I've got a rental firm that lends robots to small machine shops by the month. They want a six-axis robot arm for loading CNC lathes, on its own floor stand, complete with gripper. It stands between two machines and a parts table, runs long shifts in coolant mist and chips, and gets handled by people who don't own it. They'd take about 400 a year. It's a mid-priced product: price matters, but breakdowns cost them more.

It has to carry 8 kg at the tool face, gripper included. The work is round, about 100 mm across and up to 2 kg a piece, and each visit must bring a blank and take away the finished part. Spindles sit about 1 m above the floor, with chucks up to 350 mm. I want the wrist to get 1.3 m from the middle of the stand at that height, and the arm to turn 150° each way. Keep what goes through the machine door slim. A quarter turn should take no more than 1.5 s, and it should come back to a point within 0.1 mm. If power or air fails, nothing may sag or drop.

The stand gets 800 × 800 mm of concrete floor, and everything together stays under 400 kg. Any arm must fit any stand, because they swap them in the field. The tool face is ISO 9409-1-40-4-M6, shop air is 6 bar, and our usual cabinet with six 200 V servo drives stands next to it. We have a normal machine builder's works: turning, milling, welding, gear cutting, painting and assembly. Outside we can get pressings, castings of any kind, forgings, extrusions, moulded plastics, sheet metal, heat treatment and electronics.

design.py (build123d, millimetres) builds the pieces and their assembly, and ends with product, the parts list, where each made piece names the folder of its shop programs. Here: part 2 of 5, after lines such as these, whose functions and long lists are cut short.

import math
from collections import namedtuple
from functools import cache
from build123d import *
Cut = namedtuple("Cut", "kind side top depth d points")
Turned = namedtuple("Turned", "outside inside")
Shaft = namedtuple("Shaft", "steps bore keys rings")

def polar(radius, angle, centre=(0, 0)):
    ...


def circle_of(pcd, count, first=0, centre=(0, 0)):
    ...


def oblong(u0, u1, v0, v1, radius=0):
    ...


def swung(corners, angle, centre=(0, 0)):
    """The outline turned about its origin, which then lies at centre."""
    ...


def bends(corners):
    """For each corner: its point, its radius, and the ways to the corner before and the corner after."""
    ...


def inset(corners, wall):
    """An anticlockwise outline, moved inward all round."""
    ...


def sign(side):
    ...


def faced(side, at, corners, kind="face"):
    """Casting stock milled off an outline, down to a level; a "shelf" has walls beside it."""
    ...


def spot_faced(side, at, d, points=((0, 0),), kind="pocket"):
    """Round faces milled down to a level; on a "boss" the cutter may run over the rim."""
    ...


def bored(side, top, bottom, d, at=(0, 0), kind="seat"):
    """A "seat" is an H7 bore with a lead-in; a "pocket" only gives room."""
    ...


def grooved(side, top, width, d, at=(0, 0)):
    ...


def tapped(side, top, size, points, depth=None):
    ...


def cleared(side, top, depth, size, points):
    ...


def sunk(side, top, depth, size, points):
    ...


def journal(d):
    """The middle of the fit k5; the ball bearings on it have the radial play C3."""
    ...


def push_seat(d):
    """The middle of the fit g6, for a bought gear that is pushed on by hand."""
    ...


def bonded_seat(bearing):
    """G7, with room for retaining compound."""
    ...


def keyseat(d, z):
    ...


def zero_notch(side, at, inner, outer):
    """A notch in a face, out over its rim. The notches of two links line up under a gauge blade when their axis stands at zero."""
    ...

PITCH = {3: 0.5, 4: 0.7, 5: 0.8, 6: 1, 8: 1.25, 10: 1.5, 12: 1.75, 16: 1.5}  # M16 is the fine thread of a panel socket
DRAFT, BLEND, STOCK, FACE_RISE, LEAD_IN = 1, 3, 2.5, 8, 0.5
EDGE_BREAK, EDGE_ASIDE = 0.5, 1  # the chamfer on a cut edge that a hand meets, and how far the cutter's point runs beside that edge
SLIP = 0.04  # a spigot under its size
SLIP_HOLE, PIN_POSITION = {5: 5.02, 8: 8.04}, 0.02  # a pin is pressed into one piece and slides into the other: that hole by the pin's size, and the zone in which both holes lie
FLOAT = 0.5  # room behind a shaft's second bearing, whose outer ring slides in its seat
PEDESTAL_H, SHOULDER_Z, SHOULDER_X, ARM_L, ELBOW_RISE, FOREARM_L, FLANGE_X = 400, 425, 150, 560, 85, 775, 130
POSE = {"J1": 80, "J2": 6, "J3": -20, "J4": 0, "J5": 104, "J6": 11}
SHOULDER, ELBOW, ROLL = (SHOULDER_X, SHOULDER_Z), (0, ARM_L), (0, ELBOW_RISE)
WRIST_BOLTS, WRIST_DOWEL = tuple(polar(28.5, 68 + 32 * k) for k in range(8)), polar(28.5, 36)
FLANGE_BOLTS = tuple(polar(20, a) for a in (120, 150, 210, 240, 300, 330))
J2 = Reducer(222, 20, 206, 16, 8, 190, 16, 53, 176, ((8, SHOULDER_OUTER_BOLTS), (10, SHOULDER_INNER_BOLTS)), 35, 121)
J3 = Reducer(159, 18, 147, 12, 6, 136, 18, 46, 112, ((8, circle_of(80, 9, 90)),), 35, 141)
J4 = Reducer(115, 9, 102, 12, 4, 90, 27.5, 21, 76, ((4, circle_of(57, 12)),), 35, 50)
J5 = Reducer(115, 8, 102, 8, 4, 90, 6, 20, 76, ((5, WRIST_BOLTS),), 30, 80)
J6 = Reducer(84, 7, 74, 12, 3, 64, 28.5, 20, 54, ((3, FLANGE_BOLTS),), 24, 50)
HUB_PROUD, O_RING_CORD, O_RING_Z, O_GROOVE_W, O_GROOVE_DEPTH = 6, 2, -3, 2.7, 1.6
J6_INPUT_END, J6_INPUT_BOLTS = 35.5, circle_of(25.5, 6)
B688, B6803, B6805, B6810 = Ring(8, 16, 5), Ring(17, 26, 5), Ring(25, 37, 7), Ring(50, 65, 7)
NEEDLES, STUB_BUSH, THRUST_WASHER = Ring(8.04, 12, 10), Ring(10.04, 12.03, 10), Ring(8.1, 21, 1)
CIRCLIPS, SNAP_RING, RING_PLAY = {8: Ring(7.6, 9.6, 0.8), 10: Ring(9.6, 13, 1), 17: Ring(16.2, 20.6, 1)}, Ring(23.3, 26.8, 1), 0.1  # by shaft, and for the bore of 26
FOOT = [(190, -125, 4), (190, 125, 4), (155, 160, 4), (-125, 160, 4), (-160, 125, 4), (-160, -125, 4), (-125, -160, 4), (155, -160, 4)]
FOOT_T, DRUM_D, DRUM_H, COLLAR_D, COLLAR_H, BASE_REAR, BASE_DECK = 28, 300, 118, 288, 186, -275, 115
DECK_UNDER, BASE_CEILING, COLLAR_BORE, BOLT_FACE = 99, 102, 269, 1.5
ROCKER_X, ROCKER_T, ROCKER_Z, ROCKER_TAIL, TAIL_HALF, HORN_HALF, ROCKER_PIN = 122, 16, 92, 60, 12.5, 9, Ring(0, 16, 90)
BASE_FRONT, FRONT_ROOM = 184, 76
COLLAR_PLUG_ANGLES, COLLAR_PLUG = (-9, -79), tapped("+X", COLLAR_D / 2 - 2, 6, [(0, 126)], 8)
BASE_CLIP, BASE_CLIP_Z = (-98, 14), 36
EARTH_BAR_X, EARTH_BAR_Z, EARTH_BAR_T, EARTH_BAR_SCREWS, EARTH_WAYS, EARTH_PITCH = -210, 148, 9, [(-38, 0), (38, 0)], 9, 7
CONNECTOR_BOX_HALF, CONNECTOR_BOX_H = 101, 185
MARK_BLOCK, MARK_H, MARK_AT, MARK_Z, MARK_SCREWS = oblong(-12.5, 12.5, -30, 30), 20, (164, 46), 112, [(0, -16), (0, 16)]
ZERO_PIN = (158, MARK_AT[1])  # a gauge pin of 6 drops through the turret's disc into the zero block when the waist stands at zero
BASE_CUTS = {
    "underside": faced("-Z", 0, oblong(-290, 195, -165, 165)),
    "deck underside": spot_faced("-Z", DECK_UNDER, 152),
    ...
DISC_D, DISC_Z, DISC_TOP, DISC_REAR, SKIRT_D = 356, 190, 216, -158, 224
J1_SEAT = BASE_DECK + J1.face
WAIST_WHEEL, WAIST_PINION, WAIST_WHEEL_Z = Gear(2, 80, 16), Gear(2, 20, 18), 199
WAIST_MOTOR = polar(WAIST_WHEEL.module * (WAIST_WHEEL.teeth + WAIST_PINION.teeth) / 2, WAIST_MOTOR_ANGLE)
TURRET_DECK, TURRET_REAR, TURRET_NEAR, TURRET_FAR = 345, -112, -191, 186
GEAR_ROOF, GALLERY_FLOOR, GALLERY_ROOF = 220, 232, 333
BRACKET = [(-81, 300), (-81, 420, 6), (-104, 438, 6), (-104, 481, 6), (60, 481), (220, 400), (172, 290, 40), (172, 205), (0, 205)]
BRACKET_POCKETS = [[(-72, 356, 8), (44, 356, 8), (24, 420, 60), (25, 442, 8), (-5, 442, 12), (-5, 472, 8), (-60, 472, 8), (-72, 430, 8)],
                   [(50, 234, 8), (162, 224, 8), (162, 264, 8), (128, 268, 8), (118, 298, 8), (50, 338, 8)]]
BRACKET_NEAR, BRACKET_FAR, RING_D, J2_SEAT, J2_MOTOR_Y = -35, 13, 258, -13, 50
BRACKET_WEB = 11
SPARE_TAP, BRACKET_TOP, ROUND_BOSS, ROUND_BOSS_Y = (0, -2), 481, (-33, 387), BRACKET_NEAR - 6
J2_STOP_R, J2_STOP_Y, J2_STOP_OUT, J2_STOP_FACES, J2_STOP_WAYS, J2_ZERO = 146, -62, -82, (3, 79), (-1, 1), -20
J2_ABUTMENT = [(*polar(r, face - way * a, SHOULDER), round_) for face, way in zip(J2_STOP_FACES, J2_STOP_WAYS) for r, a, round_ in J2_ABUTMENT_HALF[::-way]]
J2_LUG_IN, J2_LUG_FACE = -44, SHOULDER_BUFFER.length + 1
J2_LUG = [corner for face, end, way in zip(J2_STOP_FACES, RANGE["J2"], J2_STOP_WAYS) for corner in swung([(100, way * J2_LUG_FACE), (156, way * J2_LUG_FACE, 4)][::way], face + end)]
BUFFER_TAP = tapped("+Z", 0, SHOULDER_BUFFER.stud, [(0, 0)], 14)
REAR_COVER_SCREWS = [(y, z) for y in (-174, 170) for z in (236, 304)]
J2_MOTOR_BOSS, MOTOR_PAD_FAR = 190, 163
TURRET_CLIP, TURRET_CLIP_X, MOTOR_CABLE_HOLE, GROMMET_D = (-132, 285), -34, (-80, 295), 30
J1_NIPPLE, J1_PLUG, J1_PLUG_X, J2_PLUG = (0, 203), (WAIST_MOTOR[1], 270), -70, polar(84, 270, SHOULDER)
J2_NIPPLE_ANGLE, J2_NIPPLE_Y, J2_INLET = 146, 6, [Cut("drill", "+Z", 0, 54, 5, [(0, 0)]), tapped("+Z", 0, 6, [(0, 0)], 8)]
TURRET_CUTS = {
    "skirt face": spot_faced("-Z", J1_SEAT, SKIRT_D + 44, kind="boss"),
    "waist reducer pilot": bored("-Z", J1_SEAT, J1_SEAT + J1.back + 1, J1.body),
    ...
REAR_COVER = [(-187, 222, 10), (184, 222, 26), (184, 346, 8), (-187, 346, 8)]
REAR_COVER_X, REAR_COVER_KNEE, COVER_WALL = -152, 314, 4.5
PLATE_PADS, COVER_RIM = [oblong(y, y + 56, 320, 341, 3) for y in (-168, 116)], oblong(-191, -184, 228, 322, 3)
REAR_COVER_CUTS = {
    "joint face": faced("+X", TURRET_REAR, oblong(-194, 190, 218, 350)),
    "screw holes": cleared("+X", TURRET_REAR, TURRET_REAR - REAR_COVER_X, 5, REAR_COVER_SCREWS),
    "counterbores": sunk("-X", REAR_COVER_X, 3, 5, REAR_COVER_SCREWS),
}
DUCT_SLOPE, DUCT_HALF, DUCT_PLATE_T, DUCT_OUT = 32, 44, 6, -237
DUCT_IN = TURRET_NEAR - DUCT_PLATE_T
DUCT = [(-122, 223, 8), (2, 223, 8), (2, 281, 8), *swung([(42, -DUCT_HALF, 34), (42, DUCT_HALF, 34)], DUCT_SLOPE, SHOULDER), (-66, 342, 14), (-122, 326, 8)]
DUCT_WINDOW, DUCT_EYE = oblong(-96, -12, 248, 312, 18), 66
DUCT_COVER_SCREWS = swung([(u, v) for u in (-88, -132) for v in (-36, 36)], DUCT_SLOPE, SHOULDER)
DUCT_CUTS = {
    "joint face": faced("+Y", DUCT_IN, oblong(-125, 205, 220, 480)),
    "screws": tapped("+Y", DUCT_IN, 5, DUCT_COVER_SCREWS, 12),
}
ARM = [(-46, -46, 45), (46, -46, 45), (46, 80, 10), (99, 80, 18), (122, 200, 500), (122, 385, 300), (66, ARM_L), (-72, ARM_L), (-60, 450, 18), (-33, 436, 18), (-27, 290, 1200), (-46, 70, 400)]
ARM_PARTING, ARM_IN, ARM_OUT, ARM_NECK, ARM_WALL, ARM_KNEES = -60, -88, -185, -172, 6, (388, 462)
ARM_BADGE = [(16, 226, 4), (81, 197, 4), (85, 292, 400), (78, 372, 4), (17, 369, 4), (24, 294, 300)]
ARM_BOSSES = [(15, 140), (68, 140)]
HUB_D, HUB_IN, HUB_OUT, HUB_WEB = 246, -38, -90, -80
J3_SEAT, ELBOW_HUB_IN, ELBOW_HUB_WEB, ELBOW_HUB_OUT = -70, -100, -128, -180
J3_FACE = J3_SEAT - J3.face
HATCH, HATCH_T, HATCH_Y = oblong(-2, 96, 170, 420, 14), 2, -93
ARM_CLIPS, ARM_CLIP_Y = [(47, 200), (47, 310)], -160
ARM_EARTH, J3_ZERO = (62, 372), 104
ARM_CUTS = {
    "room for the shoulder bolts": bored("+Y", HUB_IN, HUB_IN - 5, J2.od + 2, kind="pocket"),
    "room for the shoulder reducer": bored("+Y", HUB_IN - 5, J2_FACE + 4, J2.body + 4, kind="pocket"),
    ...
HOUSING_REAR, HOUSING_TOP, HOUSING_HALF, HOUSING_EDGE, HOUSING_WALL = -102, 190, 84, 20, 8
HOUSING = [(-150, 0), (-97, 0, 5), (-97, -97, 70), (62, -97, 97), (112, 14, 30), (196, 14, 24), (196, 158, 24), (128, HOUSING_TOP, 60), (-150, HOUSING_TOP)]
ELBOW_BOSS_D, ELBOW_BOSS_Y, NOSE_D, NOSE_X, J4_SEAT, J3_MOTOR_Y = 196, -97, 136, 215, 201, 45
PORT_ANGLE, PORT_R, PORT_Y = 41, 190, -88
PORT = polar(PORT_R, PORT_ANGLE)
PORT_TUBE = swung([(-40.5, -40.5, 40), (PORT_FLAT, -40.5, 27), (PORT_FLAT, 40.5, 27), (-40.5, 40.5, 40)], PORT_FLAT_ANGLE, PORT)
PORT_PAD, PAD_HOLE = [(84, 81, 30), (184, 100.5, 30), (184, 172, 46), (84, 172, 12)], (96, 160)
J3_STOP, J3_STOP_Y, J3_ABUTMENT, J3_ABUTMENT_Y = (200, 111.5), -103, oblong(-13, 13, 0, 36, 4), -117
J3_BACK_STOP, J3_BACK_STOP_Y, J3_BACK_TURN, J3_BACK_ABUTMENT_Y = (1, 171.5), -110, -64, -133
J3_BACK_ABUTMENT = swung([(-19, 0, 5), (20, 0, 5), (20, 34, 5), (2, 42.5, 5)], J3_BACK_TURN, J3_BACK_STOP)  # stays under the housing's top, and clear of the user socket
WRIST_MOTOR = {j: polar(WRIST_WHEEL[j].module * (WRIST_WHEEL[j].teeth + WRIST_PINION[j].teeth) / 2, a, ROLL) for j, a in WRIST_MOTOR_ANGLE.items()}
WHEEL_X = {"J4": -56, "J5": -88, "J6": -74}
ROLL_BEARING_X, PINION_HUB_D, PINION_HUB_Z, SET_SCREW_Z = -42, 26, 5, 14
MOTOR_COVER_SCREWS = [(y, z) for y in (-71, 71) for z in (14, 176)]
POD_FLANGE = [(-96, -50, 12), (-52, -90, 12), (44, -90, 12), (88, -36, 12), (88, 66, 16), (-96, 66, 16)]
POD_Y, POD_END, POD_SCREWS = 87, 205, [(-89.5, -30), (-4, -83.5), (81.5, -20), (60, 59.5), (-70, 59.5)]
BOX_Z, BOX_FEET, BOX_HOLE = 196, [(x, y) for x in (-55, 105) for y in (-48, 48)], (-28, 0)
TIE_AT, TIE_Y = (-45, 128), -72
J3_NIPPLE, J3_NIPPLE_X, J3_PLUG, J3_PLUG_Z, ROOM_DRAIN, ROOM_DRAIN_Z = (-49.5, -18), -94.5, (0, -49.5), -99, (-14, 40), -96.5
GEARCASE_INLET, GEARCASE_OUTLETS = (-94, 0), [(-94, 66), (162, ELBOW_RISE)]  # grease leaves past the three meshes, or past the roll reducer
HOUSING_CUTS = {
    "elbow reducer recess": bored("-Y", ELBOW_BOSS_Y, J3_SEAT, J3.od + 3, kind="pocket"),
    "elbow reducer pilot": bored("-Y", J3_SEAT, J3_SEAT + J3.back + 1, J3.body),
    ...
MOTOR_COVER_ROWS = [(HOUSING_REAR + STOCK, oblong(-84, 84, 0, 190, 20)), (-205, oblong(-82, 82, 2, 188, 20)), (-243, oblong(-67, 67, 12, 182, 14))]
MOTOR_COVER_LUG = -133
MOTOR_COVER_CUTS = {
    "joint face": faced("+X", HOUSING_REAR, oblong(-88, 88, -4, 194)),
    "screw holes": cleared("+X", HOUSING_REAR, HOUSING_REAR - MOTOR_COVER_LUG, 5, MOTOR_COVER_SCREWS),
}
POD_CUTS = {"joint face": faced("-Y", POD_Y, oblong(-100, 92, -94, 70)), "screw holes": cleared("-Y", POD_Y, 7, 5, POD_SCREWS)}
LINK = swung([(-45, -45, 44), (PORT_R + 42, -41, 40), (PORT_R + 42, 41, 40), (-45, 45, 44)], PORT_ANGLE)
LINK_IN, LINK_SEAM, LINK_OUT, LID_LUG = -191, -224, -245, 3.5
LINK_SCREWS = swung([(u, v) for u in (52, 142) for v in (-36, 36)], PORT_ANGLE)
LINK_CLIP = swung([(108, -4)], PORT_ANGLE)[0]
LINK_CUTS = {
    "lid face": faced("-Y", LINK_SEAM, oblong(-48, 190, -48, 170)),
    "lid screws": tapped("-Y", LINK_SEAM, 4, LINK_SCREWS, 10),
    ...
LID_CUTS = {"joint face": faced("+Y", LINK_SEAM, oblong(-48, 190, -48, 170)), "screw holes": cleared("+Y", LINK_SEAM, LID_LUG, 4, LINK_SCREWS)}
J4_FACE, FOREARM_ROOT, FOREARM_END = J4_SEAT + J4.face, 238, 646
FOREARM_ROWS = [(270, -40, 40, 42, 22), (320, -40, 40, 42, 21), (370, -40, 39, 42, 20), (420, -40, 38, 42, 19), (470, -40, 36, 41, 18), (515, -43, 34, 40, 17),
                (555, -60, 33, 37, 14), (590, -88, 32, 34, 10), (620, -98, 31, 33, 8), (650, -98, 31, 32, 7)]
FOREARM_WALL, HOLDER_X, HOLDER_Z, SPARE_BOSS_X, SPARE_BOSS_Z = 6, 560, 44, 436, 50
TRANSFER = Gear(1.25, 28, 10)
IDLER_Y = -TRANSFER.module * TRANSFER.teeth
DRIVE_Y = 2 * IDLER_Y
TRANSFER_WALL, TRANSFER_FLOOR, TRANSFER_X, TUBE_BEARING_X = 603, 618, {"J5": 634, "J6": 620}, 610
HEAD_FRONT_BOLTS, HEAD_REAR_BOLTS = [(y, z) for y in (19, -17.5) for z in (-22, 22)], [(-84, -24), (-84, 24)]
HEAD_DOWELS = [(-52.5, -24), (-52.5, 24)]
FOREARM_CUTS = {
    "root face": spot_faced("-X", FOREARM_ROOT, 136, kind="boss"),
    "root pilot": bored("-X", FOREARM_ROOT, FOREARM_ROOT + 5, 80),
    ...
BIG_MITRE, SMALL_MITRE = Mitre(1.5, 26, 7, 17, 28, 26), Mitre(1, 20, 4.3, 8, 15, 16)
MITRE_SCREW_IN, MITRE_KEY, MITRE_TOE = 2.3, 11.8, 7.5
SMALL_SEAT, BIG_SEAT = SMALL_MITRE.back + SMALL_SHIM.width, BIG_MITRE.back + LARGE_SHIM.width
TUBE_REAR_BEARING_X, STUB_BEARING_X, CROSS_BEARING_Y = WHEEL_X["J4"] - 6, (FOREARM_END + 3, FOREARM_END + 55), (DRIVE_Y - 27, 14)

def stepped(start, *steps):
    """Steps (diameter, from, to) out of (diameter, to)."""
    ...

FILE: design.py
BEND_STUB = Shaft(stepped(TRANSFER_X["J5"] - 2.8, (journal(17), STUB_BEARING_X[0] + B6803.width), (19, STUB_BEARING_X[1]), (journal(17), STUB_BEARING_X[1] + 6), (push_seat(17), FOREARM_L - SMALL_SEAT - 0.5)), 11,
                  (TRANSFER_X["J5"] + 6, FOREARM_L - 22), (TRANSFER_X["J5"] - 1, FOREARM_L - BIG_SEAT - 1))
BUSH_SEAT = Cut("ream", "+Z", BEND_STUB.steps[-1][2], STUB_BUSH.width, 12, [(0, 0)])
TWIST_STUB = Shaft(stepped(TRANSFER_FLOOR - B688.width, (journal(8), TRANSFER_X["J6"] + TRANSFER.width), (push_seat(10), FOREARM_L - SMALL_SEAT), (push_seat(8), FOREARM_L - 5.5)), 0,
                   (TRANSFER_X["J6"] + 5, FOREARM_L - MITRE_KEY), (FOREARM_L - MITRE_TOE,))
CROSS_SHAFT = Shaft(stepped(CROSS_BEARING_Y[0], (journal(8), CROSS_BEARING_Y[0] + 6), (push_seat(8), DRIVE_Y - MITRE_TOE), (10, -SMALL_SEAT), (push_seat(8), CROSS_BEARING_Y[1]), (journal(8), CROSS_BEARING_Y[1] + B688.width)), 0,
                    (DRIVE_Y - MITRE_KEY, -MITRE_KEY), (-MITRE_TOE, CROSS_BEARING_Y[1] - CIRCLIPS[8].width))
BEARING_SPACER = Turned([(11.6, CROSS_BEARING_Y[0] + B688.width, DRIVE_Y - SMALL_SEAT)], [(8.1, CROSS_BEARING_Y[0] + B688.width, DRIVE_Y - SMALL_SEAT)])

# ---------------------------------------------------------------- Wrist, about the bend axis
HEAD_D, HEAD_IN, HEAD_OUT, HEAD_ROOM = 174, -42, -98, 136
HEAD_REAR, HEAD_FLANGE_T = FOREARM_END - FOREARM_L, 12
HEAD_FLOOR = HEAD_IN - 15  # the reducer's bolt holes end blind in this wall, and keep the grease in
CAP_SCREWS = circle_of(154, 12)
CAP_PILOT, CARRIER_PILOT, ACCESS_X = 140, 90, 81
J5_ZERO = (66, 33)
HEAD_CUTS = {
    "joint face": faced("-X", HEAD_REAR, oblong(-104, 35, -36, 36)),
    "stub bearings": bored("-X", HEAD_REAR, HEAD_REAR + 60, B6803.od, (DRIVE_Y, 0)),
    "snap ring groove": grooved("-X", STUB_BEARING_X[0] - FOREARM_L - SNAP_RING.width - RING_PLAY, SNAP_RING.width + RING_PLAY, SNAP_RING.od, (DRIVE_Y, 0)),
    "stub way": Cut("drill", "-X", HEAD_REAR + 60, 20, 22, [(DRIVE_Y, 0)]),
    "shaft bearing": bored("-X", HEAD_REAR, HEAD_REAR + B688.width, B688.od),
    "bearing relief": bored("-X", HEAD_REAR + B688.width, HEAD_REAR + 7, 13, kind="pocket"),
    "idler pin": Cut("ream", "-X", HEAD_REAR, 4.5, SLIP_HOLE[8], [(IDLER_Y, 0)]),
    "flange screws": cleared("-X", HEAD_REAR, HEAD_FLANGE_T + 2, 5, HEAD_FRONT_BOLTS),
    "neck screws": Cut("drill", "-X", HEAD_REAR, 67, 6, HEAD_REAR_BOLTS),
    "dowels": Cut("ream", "-X", HEAD_REAR, 8, SLIP_HOLE[5], HEAD_DOWELS),
    "reducer face": spot_faced("+Y", HEAD_IN, 124),
    "reducer pilot": bored("+Y", HEAD_IN, HEAD_FLOOR, J5.body),
    "reducer bolts": tapped("+Y", HEAD_IN, 4, circle_of(J5.pcd, J5.count), 9),
    "bend zero notch": zero_notch("+Y", HEAD_IN - 0.5, J5_ZERO, (J5_ZERO[0], 58)),
    "cap face": spot_faced("-Y", HEAD_OUT, HEAD_D + 4, kind="boss"),
    "cap pilot": bored("-Y", HEAD_OUT, HEAD_OUT + 6.5, CAP_PILOT),
    "O-ring groove": grooved("-Y", HEAD_OUT + 1.8, O_GROOVE_W, CAP_PILOT + 2 * O_GROOVE_DEPTH),
    "cap screws": tapped("-Y", HEAD_OUT, 4, CAP_SCREWS, 9),
    "access plug seats": spot_faced("+X", ACCESS_X, 14, HEAD_REAR_BOLTS),
    "access plugs": tapped("+X", ACCESS_X, 12, HEAD_REAR_BOLTS, 22),
}
WRIST_CAP = Turned([(CAP_PILOT - SLIP, -6, 0), (170, 0, 9, 2), (128, 9, 22, 3)], [(112, -6, 3), (CARRIER_PILOT, 3, 8, 0)])
CAP_ROWS = [swung([(u, v) for u in (-22.5, -7.5, 7.5, 22.5)], POSE["J2"] + POSE["J3"]) for v in (-31, 31)]
CARRIER_SCREWS = CAP_ROWS[0] + CAP_ROWS[1]
WRIST_CAP_CUTS = {
    "rim counterbores": sunk("+Z", 9, 5, 4, CAP_SCREWS),
    "rim screws": cleared("+Z", 4, 4, 4, CAP_SCREWS),
    "lower screw recess": Cut("slot", "+Z", 22, 5, 17, CAP_ROWS[0][::3]),
    "upper screw recess": Cut("slot", "+Z", 22, 5, 17, CAP_ROWS[1][::3]),
    "carrier screws": cleared("+Z", 17, 9, 5, CARRIER_SCREWS),
    "grease plug": tapped("+Z", 22, 6, [(0, 0)], 15),
}
CARRIER = Turned([(CARRIER_PILOT - SLIP, 0, 8), (26, 8, 14)], [(13, 0, 9), (bonded_seat(B688), 9, 14)])
CARRIER_WAYS = [(-20, 0), (20, 0)]  # lead the grease from the cap's port past the bearing
CARRIER_CUTS = {
    "screws": tapped("-Z", 0, 5, [(x, -y) for x, y in CARRIER_SCREWS], 8),
    "grease channel": Cut("slot", "-Z", 0, 3, 8, CARRIER_WAYS),
    "grease ways": Cut("drill", "-Z", 3, 5, 6, CARRIER_WAYS),
}
J5_FACE, J6_SEAT, WRIST_D, WRIST_BARREL, WRIST_FAR = HEAD_IN + J5.face, 98, 112, 88, 36
RING_SCREWS = circle_of(96, 12, 15)
WRIST_PLUG, WRIST_HOLDER_Y, WRIST_HOLDER_TURN = (60, 0), WRIST_FAR - 1.5, 100
WRIST_CUTS = {
    "bend pilot": bored("-Y", J5_FACE - 3, J5_FACE, J5.hub),
    "mitre chamber": bored("-Y", J5_FACE, 14, 32, kind="pocket"),
    "cross shaft bearing": bored("-Y", 14, 19 + FLOAT, B688.od),
    "bearing relief": bored("-Y", 19 + FLOAT, 21, 13, kind="pocket"),
    "counterbores": sunk("+Y", WRIST_D / 2, WRIST_D / 2 - 21, 5, WRIST_BOLTS),
    "bend screws": cleared("-Y", J5_FACE, 43, 5, WRIST_BOLTS),
    "bend dowel": Cut("ream", "-Y", J5_FACE, 8, 5, [WRIST_DOWEL]),
    "bend zero notch": zero_notch("-Y", HEAD_IN + 2.5, J5_ZERO, (J5_ZERO[0], 45)),
    "holder face": spot_faced("+Y", WRIST_HOLDER_Y, 30),
    "holder screw": tapped("+Y", WRIST_HOLDER_Y, 6, [(0, 0)], 7.5),
    "grease way": Cut("drill", "+Y", WRIST_D / 2, 40, 5, [WRIST_PLUG]),
    "grease plug": tapped("+Y", WRIST_D / 2, 6, [WRIST_PLUG], 9),
    "reducer face": spot_faced("+X", J6_SEAT, WRIST_D + 4, kind="boss"),
    "reducer pilot": bored("+X", J6_SEAT, J6_SEAT - J6.back - 0.5, J6.body),
    "coupling room": bored("+X", J6_SEAT - J6.back - 0.5, 50, 38, kind="pocket"),
    "pinion way": Cut("drill", "+X", 50, 42, 24, [(0, 0)]),
    "reducer bolts": tapped("+X", J6_SEAT, 3, circle_of(J6.pcd, J6.count)),
    "ring screws": tapped("+X", J6_SEAT, 4, RING_SCREWS, 7),
}
WRIST_RING = Turned([(110, 0, 18, 8)], [(85, 0, 11), (66, 11, 18)])
WRIST_RING_CUTS = {
    "counterbores": sunk("+Z", 18, 8, 4, RING_SCREWS),
    "screw holes": cleared("+Z", 10, 10, 4, RING_SCREWS),
    "twist zero notch": zero_notch("+Z", 18, (40, 0), (31, 0)),
}
TWIST_INPUT = Turned([(push_seat(8), 6.5, SMALL_SEAT), (14, SMALL_SEAT, 58.5), (32, 58.5, 62.5), (19 - SLIP, 62.5, 66)], [])
TWIST_INPUT_CUTS = {"screw holes": cleared("+Z", 62.5, 4, 3, J6_INPUT_BOLTS), "keyseat": keyseat(SMALL_MITRE.bore, MITRE_KEY)}
TOOL_BOLTS, TOOL_DOWEL = circle_of(40, 4), [polar(20, 45)]  # ISO 9409-1-40-4-M6
TOOL_FLANGE = Turned([(60, -15, -7), (50, -7, 0)], [(J6.hub, -15, -12), (26, -12, -10.5), (12, -10.5, -6), (25, -6, 0)])
TOOL_FLANGE_CUTS = {
    "counterbores": sunk("+Z", 0, 4, 3, FLANGE_BOLTS),
    "reducer screws": cleared("+Z", -4, 8, 3, FLANGE_BOLTS),
    "tool screws": tapped("+Z", 0, 6, TOOL_BOLTS, 12),
    "tool dowel": Cut("ream", "+Z", 0, 7, 6, TOOL_DOWEL),
    "twist zero notch": zero_notch("+Z", -7, (0, 29), (0, 33)),
}

# ---------------------------------------------------------------- Gripper, from the tool flange
CHUCK_Y, CHUCK_D, CHUCK_H, BAR_T, BAR_HALF, JAW_STROKE = 138, 90, 54, 14, 32, 8
CHUCKS = [(0, -CHUCK_Y), (0, CHUCK_Y)]
BAR = [(s * x, s * y, r) for s in (1, -1) for x, y, r in ((45, -183, 44), (45, -110, 20), (BAR_HALF, -90, 20), (BAR_HALF, 90, 20), (45, 110, 20), (45, 183, 44))]
CHUCK_BOLTS, BAR_CLIP = circle_of(68, 3, 90), (-22, 50)
BAR_CUTS = {
    "centring bore": bored("-Z", 0, 4, 25),
    "dowel": Cut("ream", "-Z", 0, 7, 6, TOOL_DOWEL),
    "screw holes": cleared("-Z", 0, BAR_T, 6, [*TOOL_BOLTS, *(p for c in CHUCKS for p in swung(CHUCK_BOLTS, 0, c))]),
    "clip screw": tapped("-Z", 0, 6, [BAR_CLIP], BAR_T),
}
CENTRING_PLUG = Turned([(25 - SLIP, -6, 4)], [])
JAW_R, JAW_H, JAW_W = (18, 44), 7, 12
FINGER = [(18, 0), (64, 0), (64, 36, 2), (54, 36, 2), (54, 11, 4.5), (18, 11, 2)]
FINGER_SCREWS = [(25, 0), (38, 0)]
FINGER_CUTS = {"screw holes": cleared("-Z", 0, 11, 5, FINGER_SCREWS)}


# ================================================================ Features
def level(axis, at):
    return {"X": Plane.YZ.offset(at), "Y": Plane.XZ.offset(-at), "Z": Plane.XY.offset(at)}[axis]


def spot(axis, at, point):
    return level(axis, at).from_local_coords(tuple(point[:2]))


def toward(side):
    return Vector(*(sign(side) * (side[1] == axis) for axis in "XYZ"))


def facing(side, at, point=(0, 0), turn=0):
    """A place on a level whose z points to that side."""
    return Location(Plane(spot(side[1], at, point), level(side[1], 0).x_dir, toward(side))) * Rot(0, 0, turn)


def arcs(corners):
    """Start, middle and end of each corner's round."""
    for p, radius, back, on in bends(corners):
        half = math.radians(back.get_angle(on)) / 2
        leg = radius / math.tan(half)
        yield p + back * leg, p + (back + on).normalized() * (radius / math.sin(half) - radius), p + on * leg


def outline(plane, shape, at=(0, 0)):
    """The sketch of a list of corners, or of a diameter."""
    with BuildSketch(plane) as sketch:
        if isinstance(shape, list):
            rounds = list(arcs(shape))
            with BuildLine():
                for k, (start, middle, end) in enumerate(rounds):
                    Line(rounds[k - 1][2], start)
                    if (end - start).length > 0:
                        ThreePointArc(start, middle, end)
            make_face()
        else:
            with Locations(tuple(at[:2])):
                Circle(shape / 2)
    return sketch.sketch


def prism(axis, start, end, shape, at=(0, 0)):
    with BuildPart() as part:
        extrude(outline(level(axis, start), shape, at), end - start, dir=toward("+" + axis))
    return part.part


def drafted(axis, start, end, shape, at=(0, 0), edge=0, angle=DRAFT):
    """A prism that narrows from the parting at start, with a round edge at its end."""
    pull = toward("+" + axis) * math.copysign(1, end - start)
    with BuildPart() as part:
        extrude(outline(level(axis, start), shape, at), abs(end - start), dir=pull)
        walls = [f for f in part.faces() if abs(f.normal_at().dot(pull)) < 0.5]
        draft(walls, Plane(level(axis, start).origin, z_dir=pull), angle)
        if edge:
            fillet(part.faces().sort_by(Axis((0, 0, 0), pull))[-1].edges(), edge)
    return part.part


def parted(axis, low, high, shape, at=(0, 0), edge=0, parting=0):
    """A prism with draft to both sides of the parting."""
    with BuildPart() as part:
        add(drafted(axis, parting, low, shape, at, edge))
        add(drafted(axis, parting, high, shape, at, edge))
    return part.part


def spun(axis, corners, at=(0, 0)):
    """An outline of (radius, level) revolved about an axis."""
    place = Plane(facing("+" + axis, 0, at))
    with BuildPart() as part:
        revolve(outline(Plane(place.origin, place.x_dir, -place.y_dir), corners), Axis(place.origin, place.z_dir))
    return part.part


def lofted(axis, rows, ruled=False):
    with BuildPart() as part:
        loft([outline(level(axis, at), corners) for at, corners in rows], ruled=ruled)
    return part.part


def blend(boss):
    """Adds a boss to a casting, with a fillet round its foot."""
    add(boss)
    fillet(edges(Select.NEW), BLEND)


def cutters(cut):
    """The solids that a cut takes away."""
    axis, out = cut.side[1], sign(cut.side)
    top, floor, r = cut.top, cut.top - out * cut.depth, cut.d / 2
    if cut.kind in ("face", "shelf"):
        return [prism(axis, top, floor, cut.points)]
    if cut.kind == "slot":
        a, b = (Vector(*p) for p in cut.points)
        with BuildPart() as slot:
            with BuildSketch(level(axis, top)):
                SlotCenterPoint((a + b) / 2, b, cut.d)
            extrude(amount=cut.depth, dir=-toward(cut.side))
        return [slot.part]
    if cut.kind == "rim" and cut.d:
        return [spun(axis, [(r - EDGE_BREAK, top), (r + EDGE_ASIDE, floor), (r + EDGE_ASIDE + cut.depth, top)], cut.points[0])]
    if cut.kind == "rim":
        with BuildPart() as rim:
            add(prism(axis, top, floor, inset(cut.points, -2 * EDGE_ASIDE)))
            add(drafted(axis, floor, top, inset(cut.points, -EDGE_ASIDE), angle=45), mode=Mode.SUBTRACT)
        return [rim.part]
    if cut.kind == "mouth":
        return [drafted(axis, top, floor, inset(cut.points, -EDGE_BREAK), angle=45)]
    if cut.kind == "edge":
        a, b = (spot(axis, top, p) for p in cut.points)
        with BuildPart() as vee:
            with BuildSketch(Plane(a, toward(cut.side), b - a)):
                RegularPolygon(cut.depth, 4)
            extrude(amount=(b - a).length)
        return [vee.part]
    if cut.kind in ("back", "spigot"):  # the far side of a flange, or the outside of a neck, in to d
        return [spun(axis, oblong(r, r + 18, top, floor), cut.points[0])]
    wall = [(r, top), (r, floor)]
    if cut.kind == "seat":
        wall = [(r + LEAD_IN, top), (r, top - out * LEAD_IN), (r, floor)]
    elif cut.kind == "tap":
        wall += [(tap_drill(cut.d) / 2, floor), (tap_drill(cut.d) / 2, floor - out * 4 * PITCH[cut.d])]
    elif cut.kind == "ream":
        wall += [(r - 0.1, floor), (r - 0.1, floor - out)]
    tool = spun(axis, [(0, top), *wall, (0, wall[-1][1])])
    return [Pos(spot(axis, 0, p)) * tool for p in cut.points]


def machine(cuts):
    add([tool for cut in cuts.values() for tool in cutters(cut)], mode=Mode.SUBTRACT)


def machine_at(places, *cuts):
    """Cuts that slant: each is given from its own place."""
    add([place * tool for place in places for cut in cuts for tool in cutters(cut)], mode=Mode.SUBTRACT)


def on_wall(point, y, angle):
    """A place on a wall that has draft from the parting y = 0, where it passes this point; its z looks out at this angle."""
    return Pos(spot("Y", 0, point)) * Rot(0, 90 - angle, 0) * Rot(math.copysign(DRAFT, -y), 0, 0) * Pos(0, y, 0)


def contour(steps, inside=False):
    """(radius, z) along turned steps, with a chamfer on each edge that stands out; a step's fourth size is a larger one at its end."""
    out, points = -1 if inside else 1, []
    for k, (d, start, end, *large) in enumerate(steps):
        r = d / 2
        drops = [out * (d - steps[n][0]) / 2 if 0 <= n < len(steps) else 99 for n in (k - 1, k + 1)]
        broken = [drop > 1.1 and d > 7 for drop in drops]
        first, last = LEAD_IN * broken[0], (large[0] if large else LEAD_IN) * broken[1]
        points += [(r - out * first, start), (r, start + first)] if first else [(r, start)]
        points += [(r, end - last), (r - out * last, end)] if last else [(r, end)]
    return points


def turned(piece):
    outer = contour(piece.outside)
    start, end = outer[0][1], outer[-1][1]
    inner = contour(piece.inside, True) or [(0, start)]
    if inner[-1][1] < end:
        inner += [(0, inner[-1][1])] * bool(piece.inside) + [(0, end)]
    return spun("Z", outer + inner[::-1])


def keyway(bore, width, start, end):
    """A broached keyway toward +x (DIN 6885)."""
    return prism("Z", start, end, oblong(0, keyway_top(bore, width), -width / 2, width / 2))


def keyway_top(bore, width):
    return bore / 2 + {2: 1, 3: 1.4, 5: 2.3, 6: 2.8}[width]


def tap_drill(size):
    return round(size - PITCH[size] + 0.01, 1)


def backlash(gear):
    """What a tooth is thinned by."""
    return 0.025 * gear.module


def tooth_gaps(gear, start=0):
    """What the hob leaves out of a blank: involute teeth of 20 degrees, the first on +x."""
    pitch_r = gear.module * gear.teeth / 2
    base, root, tip = pitch_r * math.cos(math.radians(20)), pitch_r - 1.25 * gear.module, pitch_r + 1.3 * gear.module
    involute = lambda r: math.degrees(math.tan(math.acos(min(base / r, 1))) - math.acos(min(base / r, 1)))
    half = lambda r: 90 / gear.teeth + math.degrees(backlash(gear) / 2 / pitch_r) - involute(pitch_r) + involute(r)
    radii = (max(base, root), pitch_r, tip)
    with BuildSketch() as gap:
        with BuildLine():
            for s in (1, -1):
                ThreePointArc(*(polar(r, s * half(r)) for r in radii))
                if base > root:
                    Line(polar(root, s * half(root)), polar(base, s * half(base)))
            for r in (root, tip):
                Line(polar(r, half(r)), polar(r, -half(r)))
        make_face()
    with BuildPart() as one:
        extrude(Pos(0, 0, start) * gap.sketch, gear.width, dir=(0, 0, 1))
    return [place * one.part for place in PolarLocations(0, gear.teeth, 180 / gear.teeth).local_locations]


def casting(skin, rooms, cuts, slanted=()):
    """A casting is its skin, less its cored or moulded rooms, less what is machined."""
    with BuildPart() as part:
        add(skin)
        for room in rooms:
            add(room, mode=Mode.SUBTRACT)
        machine(cuts)
        for holes in slanted:
            machine_at(*holes)
    return part.part


def machined(blank, cuts):
    return casting(blank, [], cuts)


# ================================================================ Castings
COLLAR_PLUGS = [Rot(0, 0, angle) for angle in COLLAR_PLUG_ANGLES]
SHOULDER_STOPS = [on_wall(polar(J2_STOP_R, face, SHOULDER), J2_STOP_Y, face + 90 * way) for face, way in zip(J2_STOP_FACES, J2_STOP_WAYS)]
SHOULDER_NIPPLE, ELBOW_STOP = on_wall(polar(RING_D / 2, J2_NIPPLE_ANGLE, SHOULDER), J2_NIPPLE_Y, J2_NIPPLE_ANGLE), on_wall(J3_STOP, J3_STOP_Y, -90)
ELBOW_BACK_STOP = on_wall(J3_BACK_STOP, J3_BACK_STOP_Y, J3_BACK_TURN - 90)
# Slanting holes: their places, and their cuts
BASE_SLANTED, HOUSING_SLANTED = [(COLLAR_PLUGS, COLLAR_PLUG)], [([ELBOW_STOP, ELBOW_BACK_STOP], BUFFER_TAP)]
TURRET_SLANTED = [(SHOULDER_STOPS, BUFFER_TAP), ([SHOULDER_NIPPLE], *J2_INLET)]


@cache
def base_skin():
    with BuildPart() as skin:
        add(drafted("Z", -STOCK, FOOT_T, FOOT, edge=2))
        blend(drafted("Z", -STOCK, DRUM_H, DRUM_D, edge=5))
        add(drafted("Z", -STOCK, COLLAR_H, COLLAR_D, edge=2))
        blend(drafted("Z", -STOCK, MARK_Z, oblong(60, BASE_FRONT, -86, 86, 12), edge=4))  # front block
        add(drafted("Z", -STOCK, 128, oblong(-240, -90, -98, 98, 12), edge=6))  # cable tunnel
        blend(drafted("Z", -STOCK, CONNECTOR_BOX_H, oblong(BASE_REAR - 5.5, -192, -CONNECTOR_BOX_HALF, CONNECTOR_BOX_HALF, 7), edge=3))
        for angle, reach in ((42, 204), (-42, 204), (139, 190), (-139, 190)):
            add(drafted("Z", -STOCK, 106, swung(oblong(120, reach, -13, 13, 8), angle), edge=4))  # corner ribs
    return skin.part


@cache
def base_rooms():
    with BuildPart() as room:
        add(prism("Z", -30, BASE_CEILING, 280))
        add(prism("Z", -30, BASE_CEILING, oblong(60, BASE_FRONT - 10, -FRONT_ROOM, FRONT_ROOM, 8)))
        add(prism("Z", 8, BASE_CEILING, oblong(-230, -60, -88, 88, 8)))
        add(prism("Z", 8, 120, oblong(-230, -152, -88, 88, 8)))
        add(prism("Z", 8, 178, oblong(BASE_REAR + 14, -202, -91, 91, 8)))
        add(prism("X", BASE_REAR - 35, -230, oblong(-79, 79, 12, 170, 8)))
        add(prism("Z", DECK_UNDER - STOCK, 110, 150), mode=Mode.SUBTRACT)  # deck boss
        add(prism("Z", BASE_CLIP_Z, 110, 20, BASE_CLIP), mode=Mode.SUBTRACT)
        add(prism("Z", 94, 110, oblong(154, 180, 20, 80, 4)), mode=Mode.SUBTRACT)  # under the zero block
        add(spun("Z", [(0, 90), (22, 90), (22, 119), (84, 119), (88, 114), (COLLAR_BORE / 2, 114, 4), (COLLAR_BORE / 2, 215), (0, 215)]))
        add(prism("X", ROCKER_X - 32, ROCKER_X + 24, [(-34, 106), (0, ROCKER_Z - 28, 18), (34, 106)]), mode=Mode.SUBTRACT)  # cheeks of the rocker
        add(prism("Z", 60, 122, oblong(ROCKER_X - ROCKER_T / 2 - 1, ROCKER_X + ROCKER_T / 2 + 1, -29, 29, 2)))
        for s in (1, -1):  # what its buffers press on
            add(prism("Y", s * FRONT_ROOM, s * 110, oblong(ROCKER_X - 26, ROCKER_X + 26, 4, 62, 8)), mode=Mode.SUBTRACT)
        add([prism("X", EARTH_BAR_X - STOCK, -198, 18, (y, EARTH_BAR_Z)) for y, _ in EARTH_BAR_SCREWS], mode=Mode.SUBTRACT)
    return [room.part]


def make_base():
    return casting(base_skin(), base_rooms(), BASE_CUTS, BASE_SLANTED)


@cache
def turret_skin():
    with BuildPart() as skin:
        add(spun("Z", [(0, DISC_Z - 2), (DISC_D / 2, DISC_Z - 2, 7), (DISC_D / 2, DISC_TOP + 2, 7), (0, DISC_TOP + 2)]))
        add(parted("Y", -190, 190, oblong(DISC_REAR, 200, DISC_Z - 1, DISC_TOP + 1)), mode=Mode.INTERSECT)
        with BuildPart():  # skirt over the reducer, and the roof of the gear chamber
            add(prism("Z", J1_SEAT - 8, DISC_Z + 8, SKIRT_D))
            add(prism("Z", DISC_Z, GALLERY_FLOOR, 194))
            add(parted("Y", -120, 120, oblong(-130, 130, J1_SEAT - 4.5, GALLERY_FLOOR - 1)), mode=Mode.INTERSECT)
        add(parted("Y", -HORN_HALF, HORN_HALF, oblong(-129, -100, J1_SEAT - 3, DISC_Z + 6, 3)))  # waist stop lug
        add(drafted("Y", 0, TURRET_NEAR + 3, oblong(TURRET_REAR - 6, 10, 208, TURRET_DECK - 1, 8), edge=3))
        add(drafted("Y", 0, TURRET_NEAR - STOCK, oblong(-110, 4, 220, 337, 12)))  # duct pad
        add(drafted("Y", 0, TURRET_FAR, oblong(TURRET_REAR - 6, 40, 208, TURRET_DECK - 1, 8), edge=3))
        add(drafted("Y", 0, MOTOR_PAD_FAR, oblong(-104, 34, 320, TURRET_DECK + 5, 6)))  # motor pad
        add(parted("Y", BRACKET_NEAR + 1, BRACKET_FAR - 1, BRACKET, edge=4))
        add(parted("Y", BRACKET_NEAR, BRACKET_FAR, RING_D, SHOULDER, edge=3))
        blend(drafted("Y", 0, J2_MOTOR_Y + STOCK, J2_MOTOR_BOSS, SHOULDER))
        add(drafted("Y", 0, BRACKET_NEAR - 9, oblong(-105, -60, 436, 482, 6), edge=4))  # eye bolt pad
        blend(drafted("Y", 0, ROUND_BOSS_Y, 58, ROUND_BOSS, edge=4))
        add(drafted("Y", 0, -140, oblong(104, 142, DISC_Z + 1, 226, 7), edge=3))  # lug on the rim
        add(parted("Y", J2_STOP_OUT, BRACKET_FAR - 4, J2_ABUTMENT))
    return skin.part

@cache
def turret_rooms():
    with BuildPart() as gallery:
        add(prism("Y", TURRET_NEAR + 12, 24, oblong(-103, -1, GALLERY_FLOOR - 9, GALLERY_ROOF, 6)))
        add(prism("Y", -24, TURRET_FAR - 8, oblong(-103, 29, GALLERY_FLOOR - 9, GALLERY_ROOF - 4, 6)))
        add(prism("X", -175, -90, oblong(-164, 160, GALLERY_FLOOR, GALLERY_ROOF - 5, 10)))
        add(prism("Y", TURRET_NEAR - 30, -150, DUCT_WINDOW))
        add(prism("Z", 200, GALLERY_FLOOR - 1, 194), mode=Mode.SUBTRACT)
        add(spun("Z", [(0, 200), (37, 200), (37, 290), (46, 305), (46, 340), (0, 340)], WAIST_MOTOR), mode=Mode.SUBTRACT)
        add(prism("X", TURRET_CLIP_X, 10, 14, TURRET_CLIP), mode=Mode.SUBTRACT)
        add(spun("Z", [(0, 130), (88, 130), (88, GEAR_ROOF, 4), (28, GEAR_ROOF), (28, 240), (0, 240)]))  # gear chamber
        add(prism("X", -103, -80, 14, J1_NIPPLE))
        add(prism("Z", WAIST_WHEEL_Z - 3, TURRET_DECK + 30, 58, WAIST_MOTOR))
    shoulder = spun("Y", [(0, -65), (109, -65), (109, J2_SEAT - STOCK), (92, J2_SEAT - STOCK), (92, 1.5), (78, 1.5), (76, 28, 6), (21, 28), (21, 80), (0, 80)], SHOULDER)
    with BuildPart() as underside:  # the disc is a shell with ribs
        add(spun("Z", [(116, 150), (168, 150), (168, DISC_TOP - 9, 5), (116, DISC_TOP - 9, 5)]))
        for angle, half in ((0, 9.5), (60, 4), (120, 4)):
            add(prism("Z", 140, 220, swung(oblong(-180, 180, -half, half), angle)), mode=Mode.SUBTRACT)
        add(prism("Z", 140, 220, oblong(-200, DISC_REAR + 9, -120, 120)), mode=Mode.SUBTRACT)
        add(prism("Z", 140, 220, 74, WAIST_MOTOR), mode=Mode.SUBTRACT)
        add(prism("Z", 140, 220, 20, ZERO_PIN), mode=Mode.SUBTRACT)
    upper, lower = (prism("Y", BRACKET_NEAR + BRACKET_WEB, 45, corners) for corners in BRACKET_POCKETS)
    with BuildPart() as pocket:  # the round boss is cored out from behind
        add(upper)
        add(drafted("Y", BRACKET_NEAR + BRACKET_WEB, ROUND_BOSS_Y + BRACKET_WEB - 1, 52, ROUND_BOSS, edge=BLEND, angle=30))
    return [gallery.part, shoulder, pocket.part, lower, underside.part]


def make_turret():
    return casting(turret_skin(), turret_rooms(), TURRET_CUTS, TURRET_SLANTED)


def over_slope(wall):
    """What lies over the rear cover's slope, when that is moved in by a wall."""
    slope = [(REAR_COVER_X - 10, REAR_COVER_KNEE - 9), (TURRET_REAR + STOCK, REAR_COVER_KNEE + 38), (REAR_COVER_X - 10, 380)]
    return prism("Y", -200, 200, [(x, z - 1.35 * wall) for x, z in slope])


def rear_cover_body(wall):
    front = TURRET_REAR + STOCK
    with BuildPart() as body:
        add(drafted("X", front, REAR_COVER_X + wall, inset(REAR_COVER, wall)))
        add(over_slope(wall), mode=Mode.SUBTRACT)
        fillet([e for e in body.edges() if e.bounding_box().max.X < front - 1], 2 if wall else 5)
    return body.part


def rear_cover_skin():
    with BuildPart() as skin:
        add([drafted("X", TURRET_REAR, REAR_COVER_X, pad) for pad in PLATE_PADS])  # pads for the rating plates
        add(over_slope(-1), mode=Mode.SUBTRACT)
        add(rear_cover_body(0))
        add(drafted("X", TURRET_REAR + STOCK, REAR_COVER_X + 12, COVER_RIM, edge=2))
    return skin.part


def rear_cover_rooms():
    with BuildPart() as room:
        add(rear_cover_body(COVER_WALL))
        for y, z in REAR_COVER_SCREWS:
            add(prism("X", REAR_COVER_X, TURRET_REAR + 5, oblong(y - 7 - 12 * (y < 0), y + 7 + 12 * (y > 0), z - 7 - 12 * (z < 250), z + 7, 6)), mode=Mode.SUBTRACT)
    return [room.part]


def make_rear_cover():
    return casting(rear_cover_skin(), rear_cover_rooms(), REAR_COVER_CUTS)


def duct_body(wall):
    with BuildPart() as body:
        add(drafted("Y", DUCT_IN + STOCK, DUCT_OUT + wall, inset(DUCT, wall), edge=2 if wall else 6))
        bevel = [(-132, -207), (-132, -250), (-20, -250)]
        add(prism("Z", 200, 400, [(x, y + 1.1 * wall) for x, y in bevel]), mode=Mode.SUBTRACT)
    return body.part


def shoulder_duct_skin():
    return duct_body(0)


def shoulder_duct_rooms():
    with BuildPart() as room:
        add(duct_body(COVER_WALL))
        add([prism("Y", DUCT_OUT, DUCT_IN + 5, 12, screw) for screw in DUCT_COVER_SCREWS], mode=Mode.SUBTRACT)
    return [room.part]


def make_shoulder_duct():
    return casting(shoulder_duct_skin(), shoulder_duct_rooms(), DUCT_CUTS)


def arm_step(wall):
    """What lies outside the arm's outer face where it steps in toward the elbow."""
    low, high = ARM_KNEES
    return prism("X", -150, 150, [(ARM_OUT + wall, -100), (ARM_OUT + wall, low, 30), (ARM_NECK + wall, high, 30), (ARM_NECK + wall, 700), (-250, 700), (-250, -100)])


@cache
def lower_arm_skin():
    with BuildPart() as skin:
        add(drafted("Y", ARM_PARTING, ARM_OUT - 5, ARM))
        add(arm_step(0), mode=Mode.SUBTRACT)
        crown = [e for f in skin.faces() if f.normal_at().Y < -0.9 for e in f.edges()]
        fillet([e for e in crown if sum(e.is_same(other) for other in crown) == 1 and e.center().Z < ARM_L - 5], 12)
        with BuildPart():  # shoulder hub, dished for its bolts
            add(drafted("Y", ARM_PARTING, HUB_IN, HUB_D, edge=2))
            add(drafted("Y", ARM_PARTING, ARM_PARTING - 5, HUB_D, edge=4))
            blend(drafted("Y", ARM_PARTING, HUB_OUT, HUB_D - 14, edge=7))
            add(drafted("Y", HUB_OUT, HUB_WEB, 186, angle=25), mode=Mode.SUBTRACT)
            add(drafted("Y", HUB_IN, ARM_PARTING + 1, J2.body - 2, edge=2, angle=2), mode=Mode.SUBTRACT)
        add(parted("Y", J2_STOP_OUT, J2_LUG_IN, J2_LUG, parting=ARM_PARTING))
        for d, y, edge in ((186, -126, 7), (169, -160, 8), (148, ELBOW_HUB_OUT - STOCK, 4)):  # stepped elbow hub
            add(drafted("Y", ARM_PARTING, y, d, ELBOW, edge))
        blend(drafted("Y", ARM_OUT + 1, ARM_OUT - 4, ARM_BADGE, angle=25))
        for boss in ARM_BOSSES:
            blend(drafted("Y", ARM_OUT + 1, ARM_OUT - 2, 26, boss, angle=25))
        (x0, z), (x1, _) = ARM_BOSSES
        add(drafted("Y", ARM_OUT + 1, ARM_OUT - 1.5, oblong(x0, x1, z - 8, z + 8), angle=25))  # rib between the bosses
    return skin.part


@cache
def lower_arm_rooms():
    with BuildPart() as room:
        add(prism("Y", ARM_IN - ARM_WALL, ARM_OUT + ARM_WALL - 1, inset(ARM, ARM_WALL + 2)))
        fillet([e for e in room.edges() if e.bounding_box().size.Y < 1 and e.center().Z < ARM_L - 15], 7)
        add(arm_step(ARM_WALL + 1), mode=Mode.SUBTRACT)
        add(prism("Y", ARM_IN, ELBOW_HUB_WEB, 160, ELBOW), mode=Mode.SUBTRACT)
        add(prism("Y", ARM_IN, ELBOW_HUB_IN - ARM_WALL, 220, ELBOW), mode=Mode.SUBTRACT)
        add(prism("Y", ARM_IN, HATCH_Y - 8, inset(HATCH, -4)), mode=Mode.SUBTRACT)
        for clip in ARM_CLIPS:
            add(prism("Y", ARM_CLIP_Y, ARM_OUT, 18, clip), mode=Mode.SUBTRACT)
        add(prism("Y", ARM_CLIP_Y + STOCK, ARM_OUT, 18, ARM_EARTH), mode=Mode.SUBTRACT)
        add(prism("Y", -120, ARM_OUT - 25, 68))  # cable drum
        add(prism("Y", ELBOW_HUB_WEB, ARM_OUT - 25, 97, ELBOW))
        add(spun("Y", [(0, -151), (73, -151, 7), (73, ELBOW_HUB_WEB, 7), (0, ELBOW_HUB_WEB)], ELBOW))
        add(prism("Y", ARM_IN, J3_FACE + 4 + STOCK, J3.body - 1, ELBOW))
        add(prism("Y", ARM_IN + 5, -120, inset(HATCH, 14)))
        with BuildPart():  # the inner side, which clears the elbow housing
            add(prism("Y", ARM_PARTING + 30, ARM_IN, oblong(-130, 160, 60, 690)))
            add(prism("Y", ARM_IN + 1, ELBOW_HUB_IN, ELBOW_BOSS_D + 8, ELBOW))
            add(prism("Y", 0, -120, HUB_D + 1), mode=Mode.SUBTRACT)
    return [room.part]


def make_lower_arm():
    return casting(lower_arm_skin(), lower_arm_rooms(), ARM_CUTS)


@cache
def elbow_housing_skin():
    with BuildPart() as skin:
        add(parted("Y", -HOUSING_HALF, HOUSING_HALF, HOUSING, edge=HOUSING_EDGE))
        add(parted("Y", -100, 100, oblong(HOUSING_REAR - 4, 300, -200, 300)), mode=Mode.INTERSECT)
        add(drafted("Y", 0, ELBOW_BOSS_Y, ELBOW_BOSS_D + 3, edge=6))
        with BuildPart():
            add(prism("X", 150, NOSE_X + 6, NOSE_D, ROLL))
            add(parted("Y", -100, 100, oblong(100, NOSE_X + 4, -200, 300)), mode=Mode.INTERSECT)
        blend(drafted("Y", 0, PORT_Y - STOCK, PORT_PAD))
        add(drafted("Y", 0, J3_ABUTMENT_Y, swung(J3_ABUTMENT, 0, J3_STOP), edge=1.5))
        add(drafted("Y", 0, J3_BACK_ABUTMENT_Y, J3_BACK_ABUTMENT, edge=1.5))
        add(drafted("Y", 0, POD_Y + STOCK, inset(POD_FLANGE, -1.5)))
        for x in sorted({x for x, _ in BOX_FEET}):  # rails under the valve box
            add(parted("Y", -60, 60, oblong(x - 10, x + 10, HOUSING_TOP - 6, BOX_Z + 3, 3)))
        add(parted("Y", -27, 27, oblong(BOX_HOLE[0] - 27, BOX_HOLE[0] + 27, HOUSING_TOP - 6, BOX_Z + STOCK, 3)))  # the box is sealed on this pad
    return skin.part


def gear_case(wall):
    """The greased room of the wrist gears and shafts, or that room with its wall."""
    with BuildPart() as case:
        add(prism("X", HOUSING_REAR - 30, ROLL_BEARING_X + 2 * wall, 66 + 2 * wall, ROLL))
        for joint, centre in WRIST_MOTOR.items():
            add(prism("X", HOUSING_REAR - 30, WHEEL_X[joint] + 14 + wall, 54 + 2 * wall, centre))
        add(prism("X", ROLL_BEARING_X - 1, 160, 32 + 2 * wall, ROLL))
        add(prism("X", 155 - wall, 180, 50 + 2 * wall, ROLL))
        add(prism("X", J4_SEAT - J4.back + 2 - 1.4 * wall, NOSE_X + 30, J4.body - 2 * STOCK + 4 * wall, ROLL))
    return case.part


@cache
def elbow_housing_rooms():
    with BuildPart() as dry:
        add(parted("Y", HOUSING_WALL - HOUSING_HALF, HOUSING_HALF - HOUSING_WALL, inset(HOUSING, HOUSING_WALL), edge=13))
        add(prism("X", -200, HOUSING_REAR + 15, oblong(-100, 100, -120, 220)), mode=Mode.SUBTRACT)
        add(prism("Y", 55, POD_Y + 30, [(-47, -56, 10), (40, -56, 10), (68, -26, 10), (68, 47, 10), (-47, 47, 10)]))
        add(gear_case(7), mode=Mode.SUBTRACT)
        add(spun("Y", [(0, -90), (84, -90), (84, -43), (28, -43), (28, 22), (42, 32), (0, 32)]), mode=Mode.SUBTRACT)
        add(prism("Y", 30, J3_MOTOR_Y + STOCK, oblong(-41, 41, -41, 41, 10)), mode=Mode.SUBTRACT)
        add(prism("Y", TIE_Y, -HOUSING_HALF, 32, TIE_AT), mode=Mode.SUBTRACT)
        add([prism(axis, -95, -75, 14, port) for axis, port in (("X", J3_NIPPLE), ("Z", J3_PLUG))], mode=Mode.SUBTRACT)  # round the grease ways
        add(prism("Y", 0, HOUSING_HALF, 16, GEARCASE_OUTLETS[1]), mode=Mode.SUBTRACT)
        add(prism("Y", -HOUSING_HALF, -70, 16, PAD_HOLE), mode=Mode.SUBTRACT)
        add(prism("Y", -HOUSING_HALF, -62, J3_BACK_ABUTMENT), mode=Mode.SUBTRACT)  # thickens the wall behind the rear stop
        add(prism("Y", PORT_Y - 30, -60, 42, PORT))
        for y0, y1 in ((-72, -38), (38, 72)):
            add(prism("X", HOUSING_REAR - 30, -70, oblong(y0, y1, 103, 162, 8)))
    elbow = spun("Y", [(0, -145), (78.5, -145), (78.5, J3_SEAT - STOCK), (65.5, J3_SEAT - STOCK), (65.5, -53.5), (21, -53.5), (21, J3_MOTOR_Y + STOCK), (0, J3_MOTOR_Y + STOCK)])
    return [dry.part, gear_case(0), elbow]


def make_elbow_housing():
    return casting(elbow_housing_skin(), elbow_housing_rooms(), HOUSING_CUTS, HOUSING_SLANTED)


def motor_cover_body(wall):
    rows = [(x, inset(corners, wall)) for x, corners in MOTOR_COVER_ROWS]
    with BuildPart() as body:
        add(lofted("X", rows[:-1] + [(rows[-1][0] + wall, rows[-1][1])], ruled=True))
        fillet(body.faces().sort_by(Axis.X)[0].edges(), 7 - wall)
    return body.part


def scallops(end, half, radius):
    """The flutes down the cover's corners that lead to its screws."""
    outward = lambda y, z: math.degrees(math.atan2(math.copysign(1, z - ELBOW_RISE), math.copysign(1, y)))
    return [drafted("X", -250, end, swung(oblong(-half, 40, -half, half, radius), outward(*screw), screw)) for screw in MOTOR_COVER_SCREWS]


def motor_cover_skin():
    with BuildPart() as skin:
        add(motor_cover_body(0))
        add(scallops(MOTOR_COVER_LUG, 8, 6.5), mode=Mode.SUBTRACT)
    return skin.part


def motor_cover_rooms():
    with BuildPart() as room:
        add(motor_cover_body(COVER_WALL))
        add(scallops(HOUSING_REAR + 5, 14.5, 11), mode=Mode.SUBTRACT)
    return [room.part]


def make_motor_cover():
    return casting(motor_cover_skin(), motor_cover_rooms(), MOTOR_COVER_CUTS)


def motor_pod_skin():
    with BuildPart() as skin:
        add(drafted("Y", POD_Y - STOCK, POD_Y + 7, POD_FLANGE, edge=1))
        add(drafted("Y", POD_Y - STOCK, POD_END, [(x, z, 18) for x, z, _ in inset(POD_FLANGE, 12)], edge=10))
    return skin.part


def motor_pod_rooms():
    return [drafted("Y", POD_Y - STOCK, POD_END - COVER_WALL, [(x, z, 14) for x, z, _ in inset(POD_FLANGE, 12 + COVER_WALL)], edge=6)]


def make_motor_pod():
    return casting(motor_pod_skin(), motor_pod_rooms(), POD_CUTS)


@cache
def elbow_duct_skin():
    parting = LINK_SEAM - STOCK
    with BuildPart() as skin:
        add(drafted("Y", parting, LINK_IN, LINK, edge=3))
        blend(drafted("Y", parting, ELBOW_HUB_OUT, 87))  # neck in the hub cap
        blend(drafted("Y", parting, PORT_Y + STOCK, PORT_TUBE))  # tube to the housing
        blend(drafted("Y", parting, LINK_IN + 4, 18, LINK_CLIP))
    return skin.part


@cache
def elbow_duct_rooms():
    with BuildPart() as room:
        add(drafted("Y", LINK_SEAM - 25, LINK_IN - 6, inset(LINK, COVER_WALL), edge=3))
        for screw in LINK_SCREWS:
            add(prism("Y", LINK_SEAM - 30, LINK_IN, 12, screw), mode=Mode.SUBTRACT)
        add(prism("Y", LINK_SEAM, ELBOW_HUB_OUT + 20, 72))
        add(prism("Y", LINK_SEAM, PORT_Y - 7, inset(PORT_TUBE, 7)))
        add(prism("Y", LINK_SEAM, PORT_Y + 25, 42, PORT))
    return [room.part]


def make_elbow_duct():
    return casting(elbow_duct_skin(), elbow_duct_rooms(), LINK_CUTS)


def lid_notches(shape, end, angle):
    return [drafted("Y", LINK_OUT - 1, end, swung(shape, PORT_ANGLE + (90 if k % 2 else -90), screw), angle=angle) for k, screw in enumerate(LINK_SCREWS)]


def duct_lid_skin():
    with BuildPart() as skin:
        add(drafted("Y", LINK_SEAM + STOCK, LINK_OUT, LINK, edge=8))
        add(lid_notches(oblong(-6, 30, -8, 8, 6), LINK_SEAM - LID_LUG, 3), mode=Mode.SUBTRACT)
    return skin.part


def duct_lid_rooms():
    with BuildPart() as room:
        add(drafted("Y", LINK_SEAM + STOCK, LINK_OUT + COVER_WALL, inset(LINK, COVER_WALL), edge=4))
        add(lid_notches(oblong(-10, 30, -12, 12, 10), LINK_SEAM + 5, DRAFT), mode=Mode.SUBTRACT)
    return [room.part]


def make_duct_lid():
    return casting(duct_lid_skin(), duct_lid_rooms(), LID_CUTS)


def beam_section(near, far, half, bevel):
    """A bevelled section with draft from the level z = 0."""
    lean = 0.5
    upper = [(far - lean, half - bevel, 7), (far - bevel, half, 7), (near + bevel, half, 7), (near + lean, half - bevel, 7)]
    return [(far, 0), *upper, (near, 0), *((y, -z, r) for y, z, r in upper[::-1])]


@cache
def forearm_skin():
    with BuildPart() as skin:
        add(lofted("X", [(x, beam_section(*row)) for x, *row in FOREARM_ROWS]))
        add(parted("Z", -80, 80, oblong(FOREARM_ROOT, FOREARM_END + 3.5, -120, 120)), mode=Mode.INTERSECT)
        add(spun("X", [(0, FOREARM_ROOT - 4), (66, FOREARM_ROOT - 2), (66, FOREARM_ROOT + 11), (64, FOREARM_ROOT + 13), (52, FOREARM_ROOT + 15, 2.5), (50, 315, 80), (34, 400), (0, 400)]))
        blend(drafted("Z", 0, HOLDER_Z, 28, (HOLDER_X, 0)))
        blend(drafted("Z", 0, SPARE_BOSS_Z, 22, (SPARE_BOSS_X, 0), edge=3))
    return skin.part


@cache
def forearm_rooms():
    with BuildPart() as room:
        add(lofted("X", [(x, inset(beam_section(*row), FOREARM_WALL)) for x, *row in FOREARM_ROWS]))
        add(prism("X", TRANSFER_WALL, 700, 300), mode=Mode.SUBTRACT)
        add(spun("X", [(0, FOREARM_ROOT - 40), (37.5, FOREARM_ROOT - 40), (37.5, 252), (44, 262), (43, 312), (28, 390), (10, 392), (10, FOREARM_END + 40), (0, FOREARM_END + 40)]))
    return [room.part]


def make_forearm():
    return casting(forearm_skin(), forearm_rooms(), FOREARM_CUTS)


@cache
def wrist_head_skin():
    front = HEAD_REAR + HEAD_FLANGE_T
    _, near, far, half, bevel = FOREARM_ROWS[-1]
    with BuildPart() as skin:
        add(prism("X", HEAD_REAR - 5, -60, beam_section(near, far, half, bevel)))
        add(parted("Z", -40, 40, [(HEAD_REAR - 3, -110), (-62, -110), (-62, HEAD_IN - 3), (front + 1, HEAD_IN - 3, 8), (front + 1, 40), (HEAD_REAR - 3, 40)]), mode=Mode.INTERSECT)
        for d, face, edge in ((HEAD_D, HEAD_IN - 0.5, 8), (120, HEAD_IN + 3.5, 0)):  # drum, and the reducer's pad
            with BuildPart():
                add(spun("Y", [(0, HEAD_OUT - 6), (d / 2, HEAD_OUT - 6), (d / 2, face + 0.2, edge), (0, face + 0.2)]))
                add(parted("Z", -100, 100, oblong(-100, 100, HEAD_OUT - 4, face)), mode=Mode.INTERSECT)
    return skin.part


@cache
def wrist_head_rooms():
    with BuildPart() as room:
        add(spun("Y", [(0, HEAD_OUT - 30), (HEAD_ROOM / 2, HEAD_OUT - 30), (HEAD_ROOM / 2, HEAD_FLOOR, 4), (42.5, HEAD_FLOOR), (42.5, HEAD_IN + 30), (0, HEAD_IN + 30)]))
        add(prism("X", -80, -52, 34, (DRIVE_Y, 0)), mode=Mode.SUBTRACT)
        add(prism("X", -80, -62, oblong(HEAD_OUT + 5, HEAD_IN, -30, 30)), mode=Mode.SUBTRACT)  # seat of the neck screws
    return [room.part, prism("Z", -50, 50, oblong(HEAD_REAR + HEAD_FLANGE_T, -92, -28, 45, 2))]


def make_wrist_head():
    return casting(wrist_head_skin(), wrist_head_rooms(), HEAD_CUTS)


@cache
def wrist_body_skin():
    with BuildPart() as skin:
        add(spun("X", [(0, 0), (30, 1), (WRIST_D / 2, 42, 20), (WRIST_D / 2, J6_SEAT + 6), (0, J6_SEAT + 6)]))
        add(parted("Y", -70, 70, oblong(-20, J6_SEAT + 3.5, -70, 70)), mode=Mode.INTERSECT)
        add(drafted("Y", 0, J5_FACE - 4, WRIST_BARREL))
        add(drafted("Y", 0, WRIST_FAR, WRIST_BARREL, edge=8))
        add(spun("Y", [(0, J5_FACE - 3), (61, J5_FACE - 3), (62, HEAD_IN + 3), (89, HEAD_IN + 2, 3), (90, -70), (0, -70)]), mode=Mode.SUBTRACT)  # clears the head
    return skin.part
